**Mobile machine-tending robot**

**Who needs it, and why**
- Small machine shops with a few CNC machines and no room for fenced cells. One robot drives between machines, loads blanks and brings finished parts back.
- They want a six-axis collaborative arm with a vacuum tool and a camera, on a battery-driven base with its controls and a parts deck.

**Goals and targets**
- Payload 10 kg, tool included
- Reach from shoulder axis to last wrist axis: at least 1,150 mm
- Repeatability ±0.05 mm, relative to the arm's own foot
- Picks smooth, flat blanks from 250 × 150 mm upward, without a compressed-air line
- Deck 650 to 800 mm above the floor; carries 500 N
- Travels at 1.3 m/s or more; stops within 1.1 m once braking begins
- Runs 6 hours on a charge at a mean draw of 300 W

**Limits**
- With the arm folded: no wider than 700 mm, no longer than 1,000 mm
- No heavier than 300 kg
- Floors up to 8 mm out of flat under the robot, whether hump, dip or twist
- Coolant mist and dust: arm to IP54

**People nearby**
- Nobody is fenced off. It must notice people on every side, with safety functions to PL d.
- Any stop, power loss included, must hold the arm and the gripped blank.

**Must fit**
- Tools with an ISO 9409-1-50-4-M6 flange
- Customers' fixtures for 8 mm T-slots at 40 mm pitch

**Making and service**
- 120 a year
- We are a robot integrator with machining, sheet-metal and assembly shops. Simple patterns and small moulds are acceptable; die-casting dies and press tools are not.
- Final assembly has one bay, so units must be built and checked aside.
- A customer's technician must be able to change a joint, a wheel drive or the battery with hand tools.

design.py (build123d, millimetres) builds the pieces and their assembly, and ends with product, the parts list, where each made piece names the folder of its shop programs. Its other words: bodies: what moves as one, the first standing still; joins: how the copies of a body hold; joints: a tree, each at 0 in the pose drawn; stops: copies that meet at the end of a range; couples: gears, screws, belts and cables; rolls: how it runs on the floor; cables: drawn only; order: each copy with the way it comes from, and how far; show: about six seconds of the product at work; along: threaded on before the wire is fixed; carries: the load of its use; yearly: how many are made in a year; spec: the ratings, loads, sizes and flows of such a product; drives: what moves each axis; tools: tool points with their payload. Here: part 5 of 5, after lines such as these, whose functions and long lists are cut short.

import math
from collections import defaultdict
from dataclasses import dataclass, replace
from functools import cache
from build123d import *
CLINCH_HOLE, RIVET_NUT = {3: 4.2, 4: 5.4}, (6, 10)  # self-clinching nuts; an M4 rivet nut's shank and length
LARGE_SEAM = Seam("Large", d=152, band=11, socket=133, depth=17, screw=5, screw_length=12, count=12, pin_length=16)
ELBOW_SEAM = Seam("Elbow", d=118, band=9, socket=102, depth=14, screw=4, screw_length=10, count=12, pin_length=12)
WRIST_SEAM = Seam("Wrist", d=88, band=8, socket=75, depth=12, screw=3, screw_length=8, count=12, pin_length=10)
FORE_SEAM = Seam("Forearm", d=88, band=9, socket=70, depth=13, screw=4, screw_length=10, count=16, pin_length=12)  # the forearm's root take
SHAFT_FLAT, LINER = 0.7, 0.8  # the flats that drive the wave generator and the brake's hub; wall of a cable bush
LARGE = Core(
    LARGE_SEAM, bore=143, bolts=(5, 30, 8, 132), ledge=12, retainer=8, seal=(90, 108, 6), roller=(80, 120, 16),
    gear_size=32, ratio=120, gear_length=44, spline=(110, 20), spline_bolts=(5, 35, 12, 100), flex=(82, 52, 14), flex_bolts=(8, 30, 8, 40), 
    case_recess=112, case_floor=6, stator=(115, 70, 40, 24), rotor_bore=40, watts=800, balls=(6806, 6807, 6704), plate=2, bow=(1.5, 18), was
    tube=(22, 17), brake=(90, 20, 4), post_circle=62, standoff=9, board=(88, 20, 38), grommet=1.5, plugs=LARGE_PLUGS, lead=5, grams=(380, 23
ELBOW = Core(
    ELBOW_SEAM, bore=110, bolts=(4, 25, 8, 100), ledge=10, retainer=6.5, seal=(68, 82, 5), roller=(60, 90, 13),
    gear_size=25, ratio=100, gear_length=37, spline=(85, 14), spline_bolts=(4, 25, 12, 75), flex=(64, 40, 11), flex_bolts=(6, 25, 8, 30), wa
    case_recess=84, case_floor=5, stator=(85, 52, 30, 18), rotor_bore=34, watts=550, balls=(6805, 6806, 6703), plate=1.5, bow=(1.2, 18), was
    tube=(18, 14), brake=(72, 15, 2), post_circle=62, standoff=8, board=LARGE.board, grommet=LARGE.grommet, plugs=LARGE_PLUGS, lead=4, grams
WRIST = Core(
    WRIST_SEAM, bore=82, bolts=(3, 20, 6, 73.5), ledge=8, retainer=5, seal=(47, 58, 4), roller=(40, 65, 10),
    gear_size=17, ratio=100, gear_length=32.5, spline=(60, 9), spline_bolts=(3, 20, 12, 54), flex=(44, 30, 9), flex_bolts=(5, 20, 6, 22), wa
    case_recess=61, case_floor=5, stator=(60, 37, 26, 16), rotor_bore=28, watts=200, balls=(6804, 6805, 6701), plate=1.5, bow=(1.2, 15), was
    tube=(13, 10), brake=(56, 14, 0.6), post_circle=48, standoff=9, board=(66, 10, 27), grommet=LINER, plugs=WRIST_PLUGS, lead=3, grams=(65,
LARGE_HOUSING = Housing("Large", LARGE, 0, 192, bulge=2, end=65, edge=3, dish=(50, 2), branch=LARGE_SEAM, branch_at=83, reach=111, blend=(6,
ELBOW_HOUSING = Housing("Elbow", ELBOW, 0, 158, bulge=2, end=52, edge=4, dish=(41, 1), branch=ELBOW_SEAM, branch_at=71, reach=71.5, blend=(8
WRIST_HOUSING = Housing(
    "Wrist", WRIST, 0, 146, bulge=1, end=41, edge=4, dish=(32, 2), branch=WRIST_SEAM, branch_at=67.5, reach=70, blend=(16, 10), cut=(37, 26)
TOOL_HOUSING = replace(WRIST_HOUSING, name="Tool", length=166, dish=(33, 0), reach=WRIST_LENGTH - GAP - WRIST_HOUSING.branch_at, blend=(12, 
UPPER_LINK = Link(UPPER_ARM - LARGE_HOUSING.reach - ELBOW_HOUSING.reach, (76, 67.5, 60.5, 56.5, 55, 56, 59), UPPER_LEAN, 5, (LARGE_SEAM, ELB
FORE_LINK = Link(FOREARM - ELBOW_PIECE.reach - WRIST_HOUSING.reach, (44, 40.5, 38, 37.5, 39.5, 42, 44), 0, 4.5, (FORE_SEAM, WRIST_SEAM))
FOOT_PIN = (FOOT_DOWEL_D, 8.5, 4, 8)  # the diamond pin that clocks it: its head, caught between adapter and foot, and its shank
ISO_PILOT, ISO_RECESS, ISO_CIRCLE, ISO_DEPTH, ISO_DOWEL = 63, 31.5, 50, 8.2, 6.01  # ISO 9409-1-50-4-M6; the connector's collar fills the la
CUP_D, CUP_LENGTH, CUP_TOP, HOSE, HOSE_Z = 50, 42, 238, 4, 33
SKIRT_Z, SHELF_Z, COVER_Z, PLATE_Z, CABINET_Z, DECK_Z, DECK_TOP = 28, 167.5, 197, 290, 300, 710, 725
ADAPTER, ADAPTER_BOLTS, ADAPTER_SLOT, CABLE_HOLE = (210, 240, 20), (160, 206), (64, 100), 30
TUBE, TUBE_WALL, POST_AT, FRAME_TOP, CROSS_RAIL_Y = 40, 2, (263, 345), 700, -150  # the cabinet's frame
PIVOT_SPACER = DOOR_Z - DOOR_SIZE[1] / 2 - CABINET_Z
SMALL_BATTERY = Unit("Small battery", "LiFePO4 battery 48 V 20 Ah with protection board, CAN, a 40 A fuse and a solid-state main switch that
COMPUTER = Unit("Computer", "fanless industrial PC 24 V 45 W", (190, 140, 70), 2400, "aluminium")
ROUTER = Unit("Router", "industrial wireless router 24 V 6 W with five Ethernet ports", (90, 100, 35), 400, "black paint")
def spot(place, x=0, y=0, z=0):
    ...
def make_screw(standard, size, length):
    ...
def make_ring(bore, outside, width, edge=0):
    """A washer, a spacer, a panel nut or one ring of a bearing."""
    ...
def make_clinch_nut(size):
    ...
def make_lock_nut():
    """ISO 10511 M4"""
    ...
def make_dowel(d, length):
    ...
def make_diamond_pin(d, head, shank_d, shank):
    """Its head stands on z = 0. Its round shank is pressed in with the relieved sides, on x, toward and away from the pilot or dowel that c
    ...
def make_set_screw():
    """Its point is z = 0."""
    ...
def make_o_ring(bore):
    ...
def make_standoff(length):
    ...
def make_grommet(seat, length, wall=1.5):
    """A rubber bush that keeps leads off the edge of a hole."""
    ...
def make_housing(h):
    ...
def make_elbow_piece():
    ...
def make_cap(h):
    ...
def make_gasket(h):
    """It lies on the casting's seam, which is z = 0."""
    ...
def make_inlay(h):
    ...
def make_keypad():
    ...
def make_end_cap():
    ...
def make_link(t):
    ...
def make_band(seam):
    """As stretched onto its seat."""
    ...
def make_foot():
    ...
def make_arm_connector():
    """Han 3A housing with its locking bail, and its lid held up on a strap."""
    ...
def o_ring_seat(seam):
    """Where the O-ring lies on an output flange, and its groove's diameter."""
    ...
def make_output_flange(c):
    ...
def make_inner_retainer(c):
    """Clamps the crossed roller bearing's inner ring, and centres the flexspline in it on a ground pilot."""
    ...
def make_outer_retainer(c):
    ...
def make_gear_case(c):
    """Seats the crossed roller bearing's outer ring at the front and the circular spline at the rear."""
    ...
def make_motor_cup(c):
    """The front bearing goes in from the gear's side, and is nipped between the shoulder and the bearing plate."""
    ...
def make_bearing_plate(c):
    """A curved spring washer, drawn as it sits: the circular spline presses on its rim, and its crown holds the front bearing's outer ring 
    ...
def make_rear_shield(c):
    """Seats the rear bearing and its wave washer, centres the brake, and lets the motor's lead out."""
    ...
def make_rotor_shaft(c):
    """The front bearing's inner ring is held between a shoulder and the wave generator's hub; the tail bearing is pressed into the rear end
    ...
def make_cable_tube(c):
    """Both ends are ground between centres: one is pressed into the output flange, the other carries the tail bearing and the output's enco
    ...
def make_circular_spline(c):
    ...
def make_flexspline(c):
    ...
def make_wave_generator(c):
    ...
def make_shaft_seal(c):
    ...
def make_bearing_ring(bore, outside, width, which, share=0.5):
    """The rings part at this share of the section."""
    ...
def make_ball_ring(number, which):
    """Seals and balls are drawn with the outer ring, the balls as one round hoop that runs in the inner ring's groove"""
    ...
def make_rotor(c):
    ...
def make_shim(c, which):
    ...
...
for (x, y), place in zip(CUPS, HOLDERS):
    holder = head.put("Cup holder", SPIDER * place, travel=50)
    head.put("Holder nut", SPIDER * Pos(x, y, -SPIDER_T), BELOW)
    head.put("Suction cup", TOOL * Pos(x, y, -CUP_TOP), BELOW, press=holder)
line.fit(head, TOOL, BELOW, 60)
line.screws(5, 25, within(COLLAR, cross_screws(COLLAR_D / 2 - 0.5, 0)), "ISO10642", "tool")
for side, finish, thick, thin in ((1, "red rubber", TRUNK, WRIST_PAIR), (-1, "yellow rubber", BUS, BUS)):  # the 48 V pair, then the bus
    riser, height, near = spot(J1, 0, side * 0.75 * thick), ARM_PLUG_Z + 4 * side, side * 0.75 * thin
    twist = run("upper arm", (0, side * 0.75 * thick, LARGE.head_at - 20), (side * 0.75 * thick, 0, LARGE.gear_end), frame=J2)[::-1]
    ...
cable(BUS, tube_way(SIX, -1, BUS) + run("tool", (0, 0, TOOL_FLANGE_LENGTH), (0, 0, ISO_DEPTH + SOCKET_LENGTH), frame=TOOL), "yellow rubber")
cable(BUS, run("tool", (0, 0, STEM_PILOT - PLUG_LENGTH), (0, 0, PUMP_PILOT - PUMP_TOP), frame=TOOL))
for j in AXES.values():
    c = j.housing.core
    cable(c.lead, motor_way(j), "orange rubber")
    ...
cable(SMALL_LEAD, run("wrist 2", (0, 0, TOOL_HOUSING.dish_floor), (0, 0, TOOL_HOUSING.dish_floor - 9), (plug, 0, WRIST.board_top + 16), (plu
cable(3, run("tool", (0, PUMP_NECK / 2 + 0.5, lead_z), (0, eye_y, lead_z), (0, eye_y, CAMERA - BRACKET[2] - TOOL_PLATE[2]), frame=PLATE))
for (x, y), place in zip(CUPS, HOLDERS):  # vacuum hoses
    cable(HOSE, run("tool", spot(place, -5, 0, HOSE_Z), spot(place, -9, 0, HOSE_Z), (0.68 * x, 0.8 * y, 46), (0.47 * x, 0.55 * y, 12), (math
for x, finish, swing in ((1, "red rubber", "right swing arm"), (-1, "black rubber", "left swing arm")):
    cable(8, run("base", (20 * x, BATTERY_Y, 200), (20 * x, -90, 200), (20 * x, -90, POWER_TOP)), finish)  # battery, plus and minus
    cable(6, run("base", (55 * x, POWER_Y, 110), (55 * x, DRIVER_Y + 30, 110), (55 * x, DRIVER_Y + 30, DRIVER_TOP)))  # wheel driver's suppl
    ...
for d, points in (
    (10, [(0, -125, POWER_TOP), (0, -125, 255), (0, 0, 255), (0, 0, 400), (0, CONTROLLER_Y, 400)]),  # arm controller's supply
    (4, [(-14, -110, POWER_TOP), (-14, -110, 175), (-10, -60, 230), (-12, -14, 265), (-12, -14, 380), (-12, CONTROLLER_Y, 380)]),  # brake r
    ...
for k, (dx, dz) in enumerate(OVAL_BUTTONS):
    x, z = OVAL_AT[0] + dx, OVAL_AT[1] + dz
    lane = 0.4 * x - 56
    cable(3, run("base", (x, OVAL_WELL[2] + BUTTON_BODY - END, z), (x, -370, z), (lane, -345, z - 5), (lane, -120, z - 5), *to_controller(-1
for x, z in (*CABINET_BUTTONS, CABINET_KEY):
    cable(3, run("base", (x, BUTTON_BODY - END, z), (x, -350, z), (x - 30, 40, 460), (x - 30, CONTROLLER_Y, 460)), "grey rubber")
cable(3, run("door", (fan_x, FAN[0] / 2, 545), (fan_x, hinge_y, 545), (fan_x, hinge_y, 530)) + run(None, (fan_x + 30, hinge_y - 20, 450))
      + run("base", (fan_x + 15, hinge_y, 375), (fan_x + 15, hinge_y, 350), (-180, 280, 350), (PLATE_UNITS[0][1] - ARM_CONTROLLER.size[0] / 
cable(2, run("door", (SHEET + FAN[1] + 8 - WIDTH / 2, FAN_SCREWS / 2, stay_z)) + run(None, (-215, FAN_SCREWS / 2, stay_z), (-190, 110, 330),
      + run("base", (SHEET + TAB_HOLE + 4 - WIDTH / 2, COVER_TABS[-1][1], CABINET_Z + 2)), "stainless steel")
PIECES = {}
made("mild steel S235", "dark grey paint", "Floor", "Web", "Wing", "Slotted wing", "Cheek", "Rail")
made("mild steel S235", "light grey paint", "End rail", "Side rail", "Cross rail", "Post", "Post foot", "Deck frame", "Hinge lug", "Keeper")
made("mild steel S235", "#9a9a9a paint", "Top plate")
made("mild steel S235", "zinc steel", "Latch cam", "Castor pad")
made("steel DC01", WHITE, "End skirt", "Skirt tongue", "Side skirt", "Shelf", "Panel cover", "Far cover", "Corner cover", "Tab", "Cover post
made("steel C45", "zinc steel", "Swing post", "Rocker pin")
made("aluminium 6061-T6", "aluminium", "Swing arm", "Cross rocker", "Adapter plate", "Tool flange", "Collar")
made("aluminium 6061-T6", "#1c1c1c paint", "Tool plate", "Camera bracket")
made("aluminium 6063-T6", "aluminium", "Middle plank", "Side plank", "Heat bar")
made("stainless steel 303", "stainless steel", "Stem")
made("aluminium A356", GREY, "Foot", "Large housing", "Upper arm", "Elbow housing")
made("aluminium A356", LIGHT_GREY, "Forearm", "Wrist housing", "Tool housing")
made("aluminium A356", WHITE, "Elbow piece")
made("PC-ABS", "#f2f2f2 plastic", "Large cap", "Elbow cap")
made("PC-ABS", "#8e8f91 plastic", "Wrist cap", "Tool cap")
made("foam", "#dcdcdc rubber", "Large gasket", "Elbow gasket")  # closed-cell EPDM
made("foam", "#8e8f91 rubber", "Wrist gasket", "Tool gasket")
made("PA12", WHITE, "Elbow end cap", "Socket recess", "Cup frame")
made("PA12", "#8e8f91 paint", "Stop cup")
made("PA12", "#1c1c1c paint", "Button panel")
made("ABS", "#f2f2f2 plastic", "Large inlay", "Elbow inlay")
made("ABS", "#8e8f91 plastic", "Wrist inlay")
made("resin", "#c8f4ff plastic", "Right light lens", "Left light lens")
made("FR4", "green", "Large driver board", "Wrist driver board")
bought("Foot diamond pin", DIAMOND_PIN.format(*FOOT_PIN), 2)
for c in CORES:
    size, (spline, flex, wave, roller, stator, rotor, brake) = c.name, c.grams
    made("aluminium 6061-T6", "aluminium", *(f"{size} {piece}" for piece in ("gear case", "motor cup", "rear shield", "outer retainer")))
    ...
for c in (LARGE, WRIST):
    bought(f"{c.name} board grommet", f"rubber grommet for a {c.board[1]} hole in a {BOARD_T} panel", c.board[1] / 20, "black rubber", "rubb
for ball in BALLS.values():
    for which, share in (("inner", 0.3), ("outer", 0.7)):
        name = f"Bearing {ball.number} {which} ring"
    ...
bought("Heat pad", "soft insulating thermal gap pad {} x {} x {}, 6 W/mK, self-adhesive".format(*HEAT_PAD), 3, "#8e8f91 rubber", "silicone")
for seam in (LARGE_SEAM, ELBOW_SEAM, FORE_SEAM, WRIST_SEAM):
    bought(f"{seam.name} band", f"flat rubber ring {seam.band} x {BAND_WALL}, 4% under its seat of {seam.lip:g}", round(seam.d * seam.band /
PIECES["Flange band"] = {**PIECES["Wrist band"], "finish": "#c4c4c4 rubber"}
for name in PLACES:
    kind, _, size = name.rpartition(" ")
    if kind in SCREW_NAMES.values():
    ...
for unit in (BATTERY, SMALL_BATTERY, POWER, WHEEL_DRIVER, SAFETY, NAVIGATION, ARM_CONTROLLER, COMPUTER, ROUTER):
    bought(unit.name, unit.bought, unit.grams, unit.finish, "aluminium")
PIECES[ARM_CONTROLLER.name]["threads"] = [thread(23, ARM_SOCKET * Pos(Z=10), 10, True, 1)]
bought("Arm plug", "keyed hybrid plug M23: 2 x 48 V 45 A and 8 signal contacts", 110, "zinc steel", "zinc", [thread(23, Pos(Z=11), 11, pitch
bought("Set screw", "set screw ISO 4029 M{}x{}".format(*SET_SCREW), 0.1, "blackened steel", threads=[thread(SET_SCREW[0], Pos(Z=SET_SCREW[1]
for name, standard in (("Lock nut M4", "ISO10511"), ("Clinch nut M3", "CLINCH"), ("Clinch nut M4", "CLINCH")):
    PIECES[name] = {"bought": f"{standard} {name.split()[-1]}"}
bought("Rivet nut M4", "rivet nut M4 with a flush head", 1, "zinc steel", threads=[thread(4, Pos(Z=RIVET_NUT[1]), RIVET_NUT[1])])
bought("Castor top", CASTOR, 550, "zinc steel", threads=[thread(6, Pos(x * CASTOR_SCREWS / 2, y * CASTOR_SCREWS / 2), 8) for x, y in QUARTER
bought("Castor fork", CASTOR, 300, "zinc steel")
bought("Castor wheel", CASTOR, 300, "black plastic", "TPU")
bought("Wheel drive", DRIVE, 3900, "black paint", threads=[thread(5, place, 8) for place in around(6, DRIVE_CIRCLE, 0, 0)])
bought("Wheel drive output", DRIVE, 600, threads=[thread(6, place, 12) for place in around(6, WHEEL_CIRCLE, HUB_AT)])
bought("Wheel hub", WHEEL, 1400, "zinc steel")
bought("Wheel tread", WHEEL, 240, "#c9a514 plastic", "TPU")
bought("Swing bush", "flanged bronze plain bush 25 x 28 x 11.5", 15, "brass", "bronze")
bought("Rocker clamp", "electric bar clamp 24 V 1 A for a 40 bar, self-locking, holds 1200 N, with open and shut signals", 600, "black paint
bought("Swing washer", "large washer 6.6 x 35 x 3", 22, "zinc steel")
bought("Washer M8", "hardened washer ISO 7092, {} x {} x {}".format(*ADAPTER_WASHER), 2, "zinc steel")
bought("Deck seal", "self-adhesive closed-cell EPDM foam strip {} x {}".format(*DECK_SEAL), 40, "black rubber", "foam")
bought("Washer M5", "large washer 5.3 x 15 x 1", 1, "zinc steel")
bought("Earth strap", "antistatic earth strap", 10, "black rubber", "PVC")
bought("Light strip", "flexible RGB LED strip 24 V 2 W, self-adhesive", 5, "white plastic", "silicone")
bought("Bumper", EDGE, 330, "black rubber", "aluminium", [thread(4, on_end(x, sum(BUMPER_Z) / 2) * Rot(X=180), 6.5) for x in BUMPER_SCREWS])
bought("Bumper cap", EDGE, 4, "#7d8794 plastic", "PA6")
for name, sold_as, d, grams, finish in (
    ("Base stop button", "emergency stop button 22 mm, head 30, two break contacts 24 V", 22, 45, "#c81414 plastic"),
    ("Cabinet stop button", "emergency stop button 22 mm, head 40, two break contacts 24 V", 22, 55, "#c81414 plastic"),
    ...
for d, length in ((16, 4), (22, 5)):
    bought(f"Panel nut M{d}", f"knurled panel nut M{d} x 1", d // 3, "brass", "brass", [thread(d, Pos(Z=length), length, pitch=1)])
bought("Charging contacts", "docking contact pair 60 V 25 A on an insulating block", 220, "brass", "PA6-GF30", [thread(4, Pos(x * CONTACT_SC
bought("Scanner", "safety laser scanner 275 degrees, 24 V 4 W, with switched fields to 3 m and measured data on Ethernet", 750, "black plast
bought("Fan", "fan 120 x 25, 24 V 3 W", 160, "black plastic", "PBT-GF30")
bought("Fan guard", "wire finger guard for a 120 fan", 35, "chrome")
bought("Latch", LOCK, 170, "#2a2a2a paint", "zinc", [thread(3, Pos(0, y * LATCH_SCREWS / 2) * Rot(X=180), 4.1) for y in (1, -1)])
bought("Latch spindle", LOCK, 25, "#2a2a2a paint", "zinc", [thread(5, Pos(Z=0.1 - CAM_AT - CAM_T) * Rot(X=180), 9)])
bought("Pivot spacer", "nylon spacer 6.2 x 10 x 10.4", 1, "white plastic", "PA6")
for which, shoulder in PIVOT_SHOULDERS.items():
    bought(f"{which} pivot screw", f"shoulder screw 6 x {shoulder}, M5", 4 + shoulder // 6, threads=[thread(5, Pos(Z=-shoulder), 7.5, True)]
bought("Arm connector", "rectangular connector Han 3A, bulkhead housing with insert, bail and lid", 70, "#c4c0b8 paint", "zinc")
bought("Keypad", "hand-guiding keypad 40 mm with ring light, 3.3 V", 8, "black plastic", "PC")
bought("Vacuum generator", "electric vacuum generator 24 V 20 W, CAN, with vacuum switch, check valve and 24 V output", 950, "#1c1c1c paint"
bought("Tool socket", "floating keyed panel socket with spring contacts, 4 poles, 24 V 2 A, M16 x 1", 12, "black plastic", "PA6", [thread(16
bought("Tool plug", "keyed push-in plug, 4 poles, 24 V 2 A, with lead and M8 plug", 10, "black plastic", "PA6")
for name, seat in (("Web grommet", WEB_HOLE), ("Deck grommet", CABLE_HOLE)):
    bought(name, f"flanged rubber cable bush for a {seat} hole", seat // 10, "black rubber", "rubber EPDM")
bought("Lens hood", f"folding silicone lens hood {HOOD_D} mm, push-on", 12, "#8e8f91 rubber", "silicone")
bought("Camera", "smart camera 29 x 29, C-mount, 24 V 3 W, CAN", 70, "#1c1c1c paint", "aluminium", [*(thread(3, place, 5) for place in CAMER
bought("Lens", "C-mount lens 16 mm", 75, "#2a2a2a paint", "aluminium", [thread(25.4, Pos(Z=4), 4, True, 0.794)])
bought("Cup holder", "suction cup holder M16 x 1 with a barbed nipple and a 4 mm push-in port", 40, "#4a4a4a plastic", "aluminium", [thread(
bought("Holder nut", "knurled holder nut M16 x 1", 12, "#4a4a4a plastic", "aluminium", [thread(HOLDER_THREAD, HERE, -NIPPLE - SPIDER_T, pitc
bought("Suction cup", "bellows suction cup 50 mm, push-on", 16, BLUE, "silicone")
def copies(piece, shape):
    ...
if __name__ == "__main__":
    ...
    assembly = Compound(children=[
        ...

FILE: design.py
        *copies("Corner cover", make_corner_cover()),  # Corner cover
        *copies("Arm controller", make_arm_controller()),  # Arm controller
        *copies("Arm plug", make_arm_plug()),  # Arm plug
        *copies("Battery bridge", make_battery_bridge()),  # Battery bridge
        *copies("Small battery", make_unit(SMALL_BATTERY)),  # Small battery
        *copies("Computer", make_unit(COMPUTER)),  # Computer
        *copies("Router", make_unit(ROUTER)),  # Router
        *copies("End rail", make_frame_rail(END_RAIL)),  # End rail
        *copies("Side rail", make_frame_rail(SIDE_RAIL)),  # Side rail
        *copies("Cross rail", make_frame_rail(CROSS_RAIL)),  # Cross rail
        *copies("Post", make_post()),  # Post
        *copies("Post foot", make_post_foot()),  # Post foot
        *copies("Deck frame", make_deck_frame()),  # Deck frame
        *copies("Hinge lug", make_hinge_lug()),  # Hinge lug
        *copies("Keeper", make_keeper()),  # Keeper
        *copies("Deck grommet", make_grommet(CABLE_HOLE, DECK_TOP - FRAME_TOP)),  # Deck grommet
        *copies("Skin", make_skin()),  # Skin
        *copies("Rim", make_rim()),  # Rim
        *copies("Deck seal", make_deck_seal()),  # Deck seal
        *copies("Antenna", make_antenna()),  # Antenna
        *copies("Stop cup", make_stop_cup()),  # Stop cup
        *copies("Cabinet stop button", make_stop_button(40)),  # Cabinet stop button
        *copies("Door", make_door()),  # Door
        *copies("Fan", make_fan()),  # Fan
        *copies("Fan guard", make_fan_guard()),  # Fan guard
        *copies("Latch", make_latch()),  # Latch
        *copies("Latch spindle", make_latch_spindle()),  # Latch spindle
        *copies("Pivot spacer", make_ring(6.2, 10, PIVOT_SPACER - 0.1)),  # Pivot spacer
        *copies("Lower pivot screw", make_pivot_screw(PIVOT_SHOULDERS["Lower"])),  # Lower pivot screw
        *copies("Upper pivot screw", make_pivot_screw(PIVOT_SHOULDERS["Upper"])),  # Upper pivot screw
        *copies("Latch cam", make_latch_cam()),  # Latch cam
        *copies("Service panel", make_service_panel()),  # Service panel
        *copies("Middle plank", make_plank(True)),  # Middle plank
        *copies("Side plank", make_plank(False)),  # Side plank
        *copies("Adapter plate", make_adapter()),  # Adapter plate
        *copies("Foot", make_foot()),  # Foot
        *copies("Arm connector", make_arm_connector()),  # Arm connector
        *copies("Large rotor shaft", make_rotor_shaft(LARGE)),  # Large rotor shaft
        *copies("Large rotor", make_rotor(LARGE)),  # Large rotor
        *copies("Bearing 6806 inner ring", make_ball_ring(6806, "inner")),  # Bearing 6806 inner ring
        *copies("Bearing 6806 outer ring", make_ball_ring(6806, "outer")),  # Bearing 6806 outer ring
        *copies("Bearing 6807 inner ring", make_ball_ring(6807, "inner")),  # Bearing 6807 inner ring
        *copies("Bearing 6807 outer ring", make_ball_ring(6807, "outer")),  # Bearing 6807 outer ring
        *copies("Bearing 6704 inner ring", make_ball_ring(6704, "inner")),  # Bearing 6704 inner ring
        *copies("Bearing 6704 outer ring", make_ball_ring(6704, "outer")),  # Bearing 6704 outer ring
        *copies("Large motor cup", make_motor_cup(LARGE)),  # Large motor cup
        *copies("Large stator", make_stator(LARGE)),  # Large stator
        *copies("Large wave washer", make_wave_washer(LARGE)),  # Large wave washer
        *copies("Large rear shield", make_rear_shield(LARGE)),  # Large rear shield
        *copies("Large brake", make_brake(LARGE)),  # Large brake
        *copies("Large brake disc", make_brake_disc(LARGE)),  # Large brake disc
        *copies("Large brake hub", make_brake_hub(LARGE)),  # Large brake hub
        *copies("Large motor encoder ring", make_encoder_ring(LARGE)),  # Large motor encoder ring
        *copies("Large bearing plate", make_bearing_plate(LARGE)),  # Large bearing plate
        *copies("Large circular spline", make_circular_spline(LARGE)),  # Large circular spline
        *copies("Large flexspline", make_flexspline(LARGE)),  # Large flexspline
        *copies("Large wave generator", make_wave_generator(LARGE)),  # Large wave generator
        *copies("Large gear case", make_gear_case(LARGE)),  # Large gear case
        *copies("Large inner retainer", make_inner_retainer(LARGE)),  # Large inner retainer
        *copies("Large inner shim", make_shim(LARGE, "inner")),  # Large inner shim
        *copies("Large outer shim", make_shim(LARGE, "outer")),  # Large outer shim
        *copies("Large main bearing inner ring", make_bearing_ring(*LARGE.roller, "inner")),  # Large main bearing inner ring
        *copies("Large main bearing outer ring", make_bearing_ring(*LARGE.roller, "outer")),  # Large main bearing outer ring
        *copies("Large housing", make_housing(LARGE_HOUSING)),  # Large housing
        *copies("Large gasket", make_gasket(LARGE_HOUSING)),  # Large gasket
        *copies("Large outer retainer", make_outer_retainer(LARGE)),  # Large outer retainer
        *copies("Large shaft seal", make_shaft_seal(LARGE)),  # Large shaft seal
        *copies("Large output flange", make_output_flange(LARGE)),  # Large output flange

        *copies("Large cable tube", make_cable_tube(LARGE)),  # Large cable tube
        *copies("Large cable bush", make_grommet(LARGE.tube[1], 8, LINER)),  # Large cable bush
        *copies("Large O-ring", make_o_ring(o_ring_seat(LARGE_SEAM)[1])),  # Large O-ring
        *copies("Large read head", make_read_head(LARGE)),  # Large read head
        *copies("Large output encoder ring", make_encoder_ring(LARGE, output=True)),  # Large output encoder ring
        *copies("Heat bar", make_heat_bar()),  # Heat bar
        *copies("Heat pad", make_heat_pad()),  # Heat pad
        *copies("Large driver board", make_driver_board(LARGE)),  # Large driver board
        *copies("Large board grommet", make_board_grommet(LARGE)),  # Large board grommet
        *copies("Large band", make_band(LARGE_SEAM)),  # Large band
        *copies("Upper arm", make_link(UPPER_LINK)),  # Upper arm
        *copies("Elbow rotor shaft", make_rotor_shaft(ELBOW)),  # Elbow rotor shaft
        *copies("Elbow rotor", make_rotor(ELBOW)),  # Elbow rotor
        *copies("Bearing 6805 inner ring", make_ball_ring(6805, "inner")),  # Bearing 6805 inner ring
        *copies("Bearing 6805 outer ring", make_ball_ring(6805, "outer")),  # Bearing 6805 outer ring
        *copies("Bearing 6703 inner ring", make_ball_ring(6703, "inner")),  # Bearing 6703 inner ring
        *copies("Bearing 6703 outer ring", make_ball_ring(6703, "outer")),  # Bearing 6703 outer ring
        *copies("Elbow motor cup", make_motor_cup(ELBOW)),  # Elbow motor cup
        *copies("Elbow stator", make_stator(ELBOW)),  # Elbow stator
        *copies("Elbow wave washer", make_wave_washer(ELBOW)),  # Elbow wave washer
        *copies("Elbow rear shield", make_rear_shield(ELBOW)),  # Elbow rear shield
        *copies("Elbow brake", make_brake(ELBOW)),  # Elbow brake
        *copies("Elbow brake disc", make_brake_disc(ELBOW)),  # Elbow brake disc
        *copies("Elbow brake hub", make_brake_hub(ELBOW)),  # Elbow brake hub
        *copies("Elbow motor encoder ring", make_encoder_ring(ELBOW)),  # Elbow motor encoder ring
        *copies("Elbow bearing plate", make_bearing_plate(ELBOW)),  # Elbow bearing plate
        *copies("Elbow circular spline", make_circular_spline(ELBOW)),  # Elbow circular spline
        *copies("Elbow flexspline", make_flexspline(ELBOW)),  # Elbow flexspline
        *copies("Elbow wave generator", make_wave_generator(ELBOW)),  # Elbow wave generator
        *copies("Elbow gear case", make_gear_case(ELBOW)),  # Elbow gear case
        *copies("Elbow inner retainer", make_inner_retainer(ELBOW)),  # Elbow inner retainer
        *copies("Elbow inner shim", make_shim(ELBOW, "inner")),  # Elbow inner shim
        *copies("Elbow outer shim", make_shim(ELBOW, "outer")),  # Elbow outer shim
        *copies("Elbow main bearing inner ring", make_bearing_ring(*ELBOW.roller, "inner")),  # Elbow main bearing inner ring
        *copies("Elbow main bearing outer ring", make_bearing_ring(*ELBOW.roller, "outer")),  # Elbow main bearing outer ring
        *copies("Elbow housing", make_housing(ELBOW_HOUSING)),  # Elbow housing
        *copies("Elbow gasket", make_gasket(ELBOW_HOUSING)),  # Elbow gasket
        *copies("Elbow outer retainer", make_outer_retainer(ELBOW)),  # Elbow outer retainer
        *copies("Elbow shaft seal", make_shaft_seal(ELBOW)),  # Elbow shaft seal
        *copies("Elbow output flange", make_output_flange(ELBOW)),  # Elbow output flange
        *copies("Elbow cable tube", make_cable_tube(ELBOW)),  # Elbow cable tube
        *copies("Elbow cable bush", make_grommet(ELBOW.tube[1], 8, LINER)),  # Elbow cable bush
        *copies("Elbow O-ring", make_o_ring(o_ring_seat(ELBOW_SEAM)[1])),  # Elbow O-ring
        *copies("Elbow read head", make_read_head(ELBOW)),  # Elbow read head
        *copies("Elbow output encoder ring", make_encoder_ring(ELBOW, output=True)),  # Elbow output encoder ring
        *copies("Elbow band", make_band(ELBOW_SEAM)),  # Elbow band
        *copies("Elbow piece", make_elbow_piece()),  # Elbow piece
        *copies("Forearm", make_link(FORE_LINK)),  # Forearm
        *copies("Forearm band", make_band(FORE_SEAM)),  # Forearm band
        *copies("Wrist band", make_band(WRIST_SEAM)),  # Wrist band
        *copies("Wrist rotor shaft", make_rotor_shaft(WRIST)),  # Wrist rotor shaft
        *copies("Wrist rotor", make_rotor(WRIST)),  # Wrist rotor
        *copies("Bearing 6804 inner ring", make_ball_ring(6804, "inner")),  # Bearing 6804 inner ring
        *copies("Bearing 6804 outer ring", make_ball_ring(6804, "outer")),  # Bearing 6804 outer ring
        *copies("Bearing 6701 inner ring", make_ball_ring(6701, "inner")),  # Bearing 6701 inner ring
        *copies("Bearing 6701 outer ring", make_ball_ring(6701, "outer")),  # Bearing 6701 outer ring
        *copies("Wrist motor cup", make_motor_cup(WRIST)),  # Wrist motor cup
        *copies("Wrist stator", make_stator(WRIST)),  # Wrist stator
        *copies("Wrist wave washer", make_wave_washer(WRIST)),  # Wrist wave washer
        *copies("Wrist rear shield", make_rear_shield(WRIST)),  # Wrist rear shield
        *copies("Wrist brake", make_brake(WRIST)),  # Wrist brake
        *copies("Wrist brake disc", make_brake_disc(WRIST)),  # Wrist brake disc
        *copies("Wrist brake hub", make_brake_hub(WRIST)),  # Wrist brake hub
        *copies("Wrist motor encoder ring", make_encoder_ring(WRIST)),  # Wrist motor encoder ring
        *copies("Wrist bearing plate", make_bearing_plate(WRIST)),  # Wrist bearing plate
        *copies("Wrist circular spline", make_circular_spline(WRIST)),  # Wrist circular spline
        *copies("Wrist flexspline", make_flexspline(WRIST)),  # Wrist flexspline
        *copies("Wrist wave generator", make_wave_generator(WRIST)),  # Wrist wave generator
        *copies("Wrist gear case", make_gear_case(WRIST)),  # Wrist gear case
        *copies("Wrist inner retainer", make_inner_retainer(WRIST)),  # Wrist inner retainer
        *copies("Wrist inner shim", make_shim(WRIST, "inner")),  # Wrist inner shim
        *copies("Wrist outer shim", make_shim(WRIST, "outer")),  # Wrist outer shim
        *copies("Wrist main bearing inner ring", make_bearing_ring(*WRIST.roller, "inner")),  # Wrist main bearing inner ring
        *copies("Wrist main bearing outer ring", make_bearing_ring(*WRIST.roller, "outer")),  # Wrist main bearing outer ring
        *copies("Wrist housing", make_housing(WRIST_HOUSING)),  # Wrist housing
        *copies("Wrist gasket", make_gasket(WRIST_HOUSING)),  # Wrist gasket
        *copies("Wrist outer retainer", make_outer_retainer(WRIST)),  # Wrist outer retainer
        *copies("Wrist shaft seal", make_shaft_seal(WRIST)),  # Wrist shaft seal
        *copies("Wrist output flange", make_output_flange(WRIST)),  # Wrist output flange
        *copies("Wrist cable tube", make_cable_tube(WRIST)),  # Wrist cable tube
        *copies("Wrist cable bush", make_grommet(WRIST.tube[1], 8, LINER)),  # Wrist cable bush
        *copies("Wrist O-ring", make_o_ring(o_ring_seat(WRIST_SEAM)[1])),  # Wrist O-ring
        *copies("Wrist read head", make_read_head(WRIST)),  # Wrist read head
        *copies("Wrist output encoder ring", make_encoder_ring(WRIST, output=True)),  # Wrist output encoder ring
        *copies("Wrist driver board", make_driver_board(WRIST)),  # Wrist driver board
        *copies("Wrist board grommet", make_board_grommet(WRIST)),  # Wrist board grommet
        *copies("Tool housing", make_housing(TOOL_HOUSING)),  # Tool housing
        *copies("Tool gasket", make_gasket(TOOL_HOUSING)),  # Tool gasket
        *copies("Tool flange", make_tool_flange()),  # Tool flange
        *copies("Tool socket", make_tool_socket()),  # Tool socket
        *copies("Flange band", make_band(WRIST_SEAM)),  # Flange band
        *copies("Elbow end cap", make_end_cap()),  # Elbow end cap
        *copies("Large cap", make_cap(LARGE_HOUSING)),  # Large cap
        *copies("Large inlay", make_inlay(LARGE_HOUSING)),  # Large inlay
        *copies("Elbow cap", make_cap(ELBOW_HOUSING)),  # Elbow cap
        *copies("Elbow inlay", make_inlay(ELBOW_HOUSING)),  # Elbow inlay
        *copies("Wrist cap", make_cap(WRIST_HOUSING)),  # Wrist cap
        *copies("Wrist inlay", make_inlay(WRIST_HOUSING)),  # Wrist inlay
        *copies("Tool cap", make_cap(TOOL_HOUSING)),  # Tool cap
        *copies("Keypad", make_keypad()),  # Keypad
        *copies("Stem", make_stem()),  # Stem
        *copies("Tool plug", make_tool_plug()),  # Tool plug
        *copies("Tool plate", make_tool_plate()),  # Tool plate
        *copies("Camera bracket", make_camera_bracket()),  # Camera bracket
        *copies("Camera", make_camera()),  # Camera
        *copies("Lens", make_lens()),  # Lens
        *copies("Lens hood", make_lens_hood()),  # Lens hood
        *copies("Collar", make_collar()),  # Collar
        *copies("Vacuum generator", make_vacuum_generator()),  # Vacuum generator
        *copies("Cup frame", make_cup_frame()),  # Cup frame
        *copies("Cup holder", make_cup_holder()),  # Cup holder
        *copies("Holder nut", make_holder_nut()),  # Holder nut
        *copies("Suction cup", make_cup()),  # Suction cup
        *copies("Cap screw M6x16", make_screw("ISO4762", 6, 16)),  # Cap screw M6x16
        *copies("Cap screw M6x30", make_screw("ISO4762", 6, 30)),  # Cap screw M6x30
        *copies("Cap screw M6x35", make_screw("ISO4762", 6, 35)),  # Cap screw M6x35
        *copies("Cap screw M6x55", make_screw("ISO4762", 6, 55)),  # Cap screw M6x55
        *copies("Cap screw M5x30", make_screw("ISO4762", 5, 30)),  # Cap screw M5x30
        *copies("Cap screw M5x12", make_screw("ISO4762", 5, 12)),  # Cap screw M5x12
        *copies("Cap screw M6x10", make_screw("ISO4762", 6, 10)),  # Cap screw M6x10
        *copies("Cap screw M4x10", make_screw("ISO4762", 4, 10)),  # Cap screw M4x10
        *copies("Button screw M4x8", make_screw("ISO7380", 4, 8)),  # Button screw M4x8
        *copies("Button screw M4x6", make_screw("ISO7380", 4, 6)),  # Button screw M4x6
        *copies("Button screw M4x10", make_screw("ISO7380", 4, 10)),  # Button screw M4x10
        *copies("Clinch nut M4", make_clinch_nut(4)),  # Clinch nut M4
        *copies("Countersunk screw M4x16", make_screw("ISO10642", 4, 16)),  # Countersunk screw M4x16
        *copies("Countersunk screw M8x20", make_screw("ISO10642", 8, 20)),  # Countersunk screw M8x20
        *copies("Clinch nut M3", make_clinch_nut(3)),  # Clinch nut M3
        *copies("Button screw M3x6", make_screw("ISO7380", 3, 6)),  # Button screw M3x6
        *copies("Panel nut M22", make_ring(22, 28, 5)),  # Panel nut M22
        *copies("Panel nut M16", make_ring(16, 21, 4)),  # Panel nut M16
        *copies("Cap screw M4x16", make_screw("ISO4762", 4, 16)),  # Cap screw M4x16
        *copies("Rivet nut M4", make_ring(4, *RIVET_NUT)),  # Rivet nut M4
        *copies("Cap screw M8x16", make_screw("ISO4762", 8, 16)),  # Cap screw M8x16
        *copies("Button screw M4x35", make_screw("ISO7380", 4, 35)),  # Button screw M4x35
        *copies("Lock nut M4", make_lock_nut()),  # Lock nut M4
        *copies("Button screw M3x5", make_screw("ISO7380", 3, 5)),  # Button screw M3x5
        *copies("Washer M5", make_ring(5.3, 15, 1)),  # Washer M5
        *copies("Cap screw M5x8", make_screw("ISO4762", 5, 8)),  # Cap screw M5x8
        *copies("Button screw M4x12", make_screw("ISO7380", 4, 12)),  # Button screw M4x12
        *copies("Cap screw M4x12", make_screw("ISO4762", 4, 12)),  # Cap screw M4x12
        *copies("Cap screw M8x35", make_screw("ISO4762", 8, 35)),  # Cap screw M8x35
        *copies("Dowel 6x16", make_dowel(6, 16)),  # Dowel 6x16
        *copies("Foot diamond pin", make_diamond_pin(*FOOT_PIN)),  # Foot diamond pin
        *copies("Cap screw M8x20", make_screw("ISO4762", 8, 20)),  # Cap screw M8x20
        *copies("Cap screw M3x8", make_screw("ISO4762", 3, 8)),  # Cap screw M3x8
        *copies("Countersunk screw M3x8", make_screw("ISO10642", 3, 8)),  # Countersunk screw M3x8
        *copies("Cap screw M3x16", make_screw("ISO4762", 3, 16)),  # Cap screw M3x16
        *copies("Cap screw M5x35", make_screw("ISO4762", 5, 35)),  # Cap screw M5x35
        *copies("Cap screw M8x30", make_screw("ISO4762", 8, 30)),  # Cap screw M8x30
        *copies("Standoff M3x5", make_standoff(5)),  # Standoff M3x5
        *copies("Standoff M3x8", make_standoff(8)),  # Standoff M3x8
        *copies("Standoff M3x9", make_standoff(9)),  # Standoff M3x9
        *copies("Cap screw M4x25", make_screw("ISO4762", 4, 25)),  # Cap screw M4x25
        *copies("Cap screw M6x25", make_screw("ISO4762", 6, 25)),  # Cap screw M6x25
        *copies("Standoff M3x12", make_standoff(12)),  # Standoff M3x12
        *copies("Cap screw M3x20", make_screw("ISO4762", 3, 20)),  # Cap screw M3x20
        *copies("Cap screw M5x20", make_screw("ISO4762", 5, 20)),  # Cap screw M5x20
        *copies("Standoff M3x15", make_standoff(15)),  # Standoff M3x15
        *copies("Standoff M3x32", make_standoff(32)),  # Standoff M3x32
        *copies("Countersunk screw M3x10", make_screw("ISO10642", 3, 10)),  # Countersunk screw M3x10
        *copies("Countersunk screw M3x12", make_screw("ISO10642", 3, 12)),  # Countersunk screw M3x12
        *copies("Dowel 6x12", make_dowel(6, 12)),  # Dowel 6x12
        *copies("Cap screw M6x12", make_screw("ISO4762", 6, 12)),  # Cap screw M6x12
        *copies("Cap screw M3x12", make_screw("ISO4762", 3, 12)),  # Cap screw M3x12
        *copies("Cap screw M4x35", make_screw("ISO4762", 4, 35)),  # Cap screw M4x35
        *copies("Countersunk screw M5x25", make_screw("ISO10642", 5, 25)),  # Countersunk screw M5x25
        *copies("Washer M8", make_ring(*ADAPTER_WASHER)),  # Washer M8
        *copies("Set screw", make_set_screw()),  # Set screw
        *copies("Dowel 3x8", make_dowel(3, 8)),  # Dowel 3x8
        *copies("Dowel 3x12", make_dowel(3, 12)),  # Dowel 3x12
        *copies("Dowel 4x10", make_dowel(4, 10)),  # Dowel 4x10
        *copies("Dowel 4x16", make_dowel(4, 16)),  # Dowel 4x16
        *copies("Dowel 4x35", make_dowel(4, 35)),  # Dowel 4x35
        *copies("Dowel 5x12", make_dowel(5, 12)),  # Dowel 5x12
        *copies("Dowel 5x20", make_dowel(5, 20)),  # Dowel 5x20
        *copies("Large diamond pin", make_diamond_pin(*LARGE.pin)),  # Large diamond pin
        *copies("Elbow diamond pin", make_diamond_pin(*ELBOW.pin)),  # Elbow diamond pin
        *copies("Wrist diamond pin", make_diamond_pin(*WRIST.pin)),  # Wrist diamond pin
    ])

OVER_DECK, OVER_MACHINE = {"J1": 18, "J2": 46, "J3": -19, "J4": 28}, {"J1": 98, "J2": 19, "J3": -2, "J4": 18}

product = {
    "name": "Mobile manipulator",
    "yearly": 120,
    "pieces": PIECES,
    "bodies": BODIES,
    "joins": JOINS,
    "joints": JOINTS,
    "stops": STOPS,
    "couples": COUPLES,
    "drives": DRIVES,
    "rolls": {"along": [0, 1, 0], "wheels": WHEELS},
    "tools": [{"on": "Tool flange-1", "at": spot(TOOL), "payload_kg": 10}],
    "cables": CABLES,
    "order": ORDER,
    "carries": [{"on": ["Middle plank-1", "Side plank-1", "Side plank-2"], "newtons": 500}],
    "show": [
        {"move": {"roll": 350, **OVER_DECK}, "seconds": 1.2},
        {"move": {**OVER_MACHINE, "J5": -35, "J6": -90}, "seconds": 1.2},
        {"move": {"J2": 9, "J3": -7, "J4": 3, "J5": 0}, "seconds": 0.6},
        {"move": OVER_MACHINE, "seconds": 0.5},
        {"move": {**OVER_DECK, "J6": 90}, "seconds": 1.2},
        {"move": {"J2": 39, "J3": -36, "J4": 4}, "seconds": 0.6},
        {"move": {"roll": 0, **dict.fromkeys(AXES, 0)}, "seconds": 1.2},
    ],
    "spec": {
        "grams": 243000,  # an estimate: base 120, cabinet 78, arm 40 and tool 3 kg, and some leads
        "volts": 48,
        "watts": 300,  # mean over a shift: the arm works half the time at 350, controls take 100 and the wheels 25
        "run_hours": 6,
        # From each cup to its hose; the hoses on to the generator are among the cables
        "flows": [{"of": "air", "bar": -0.8, "in": spot(TOOL, *cup, 10 - CUP_TOP - CUP_LENGTH), "out": spot(SPIDER * place, -4, 0, HOSE_Z), "bore": 2.5} for cup, place in zip(CUPS, HOLDERS)],
        "mates": [["Tool flange-1", f"PCD {ISO_CIRCLE}"]],
    },
}
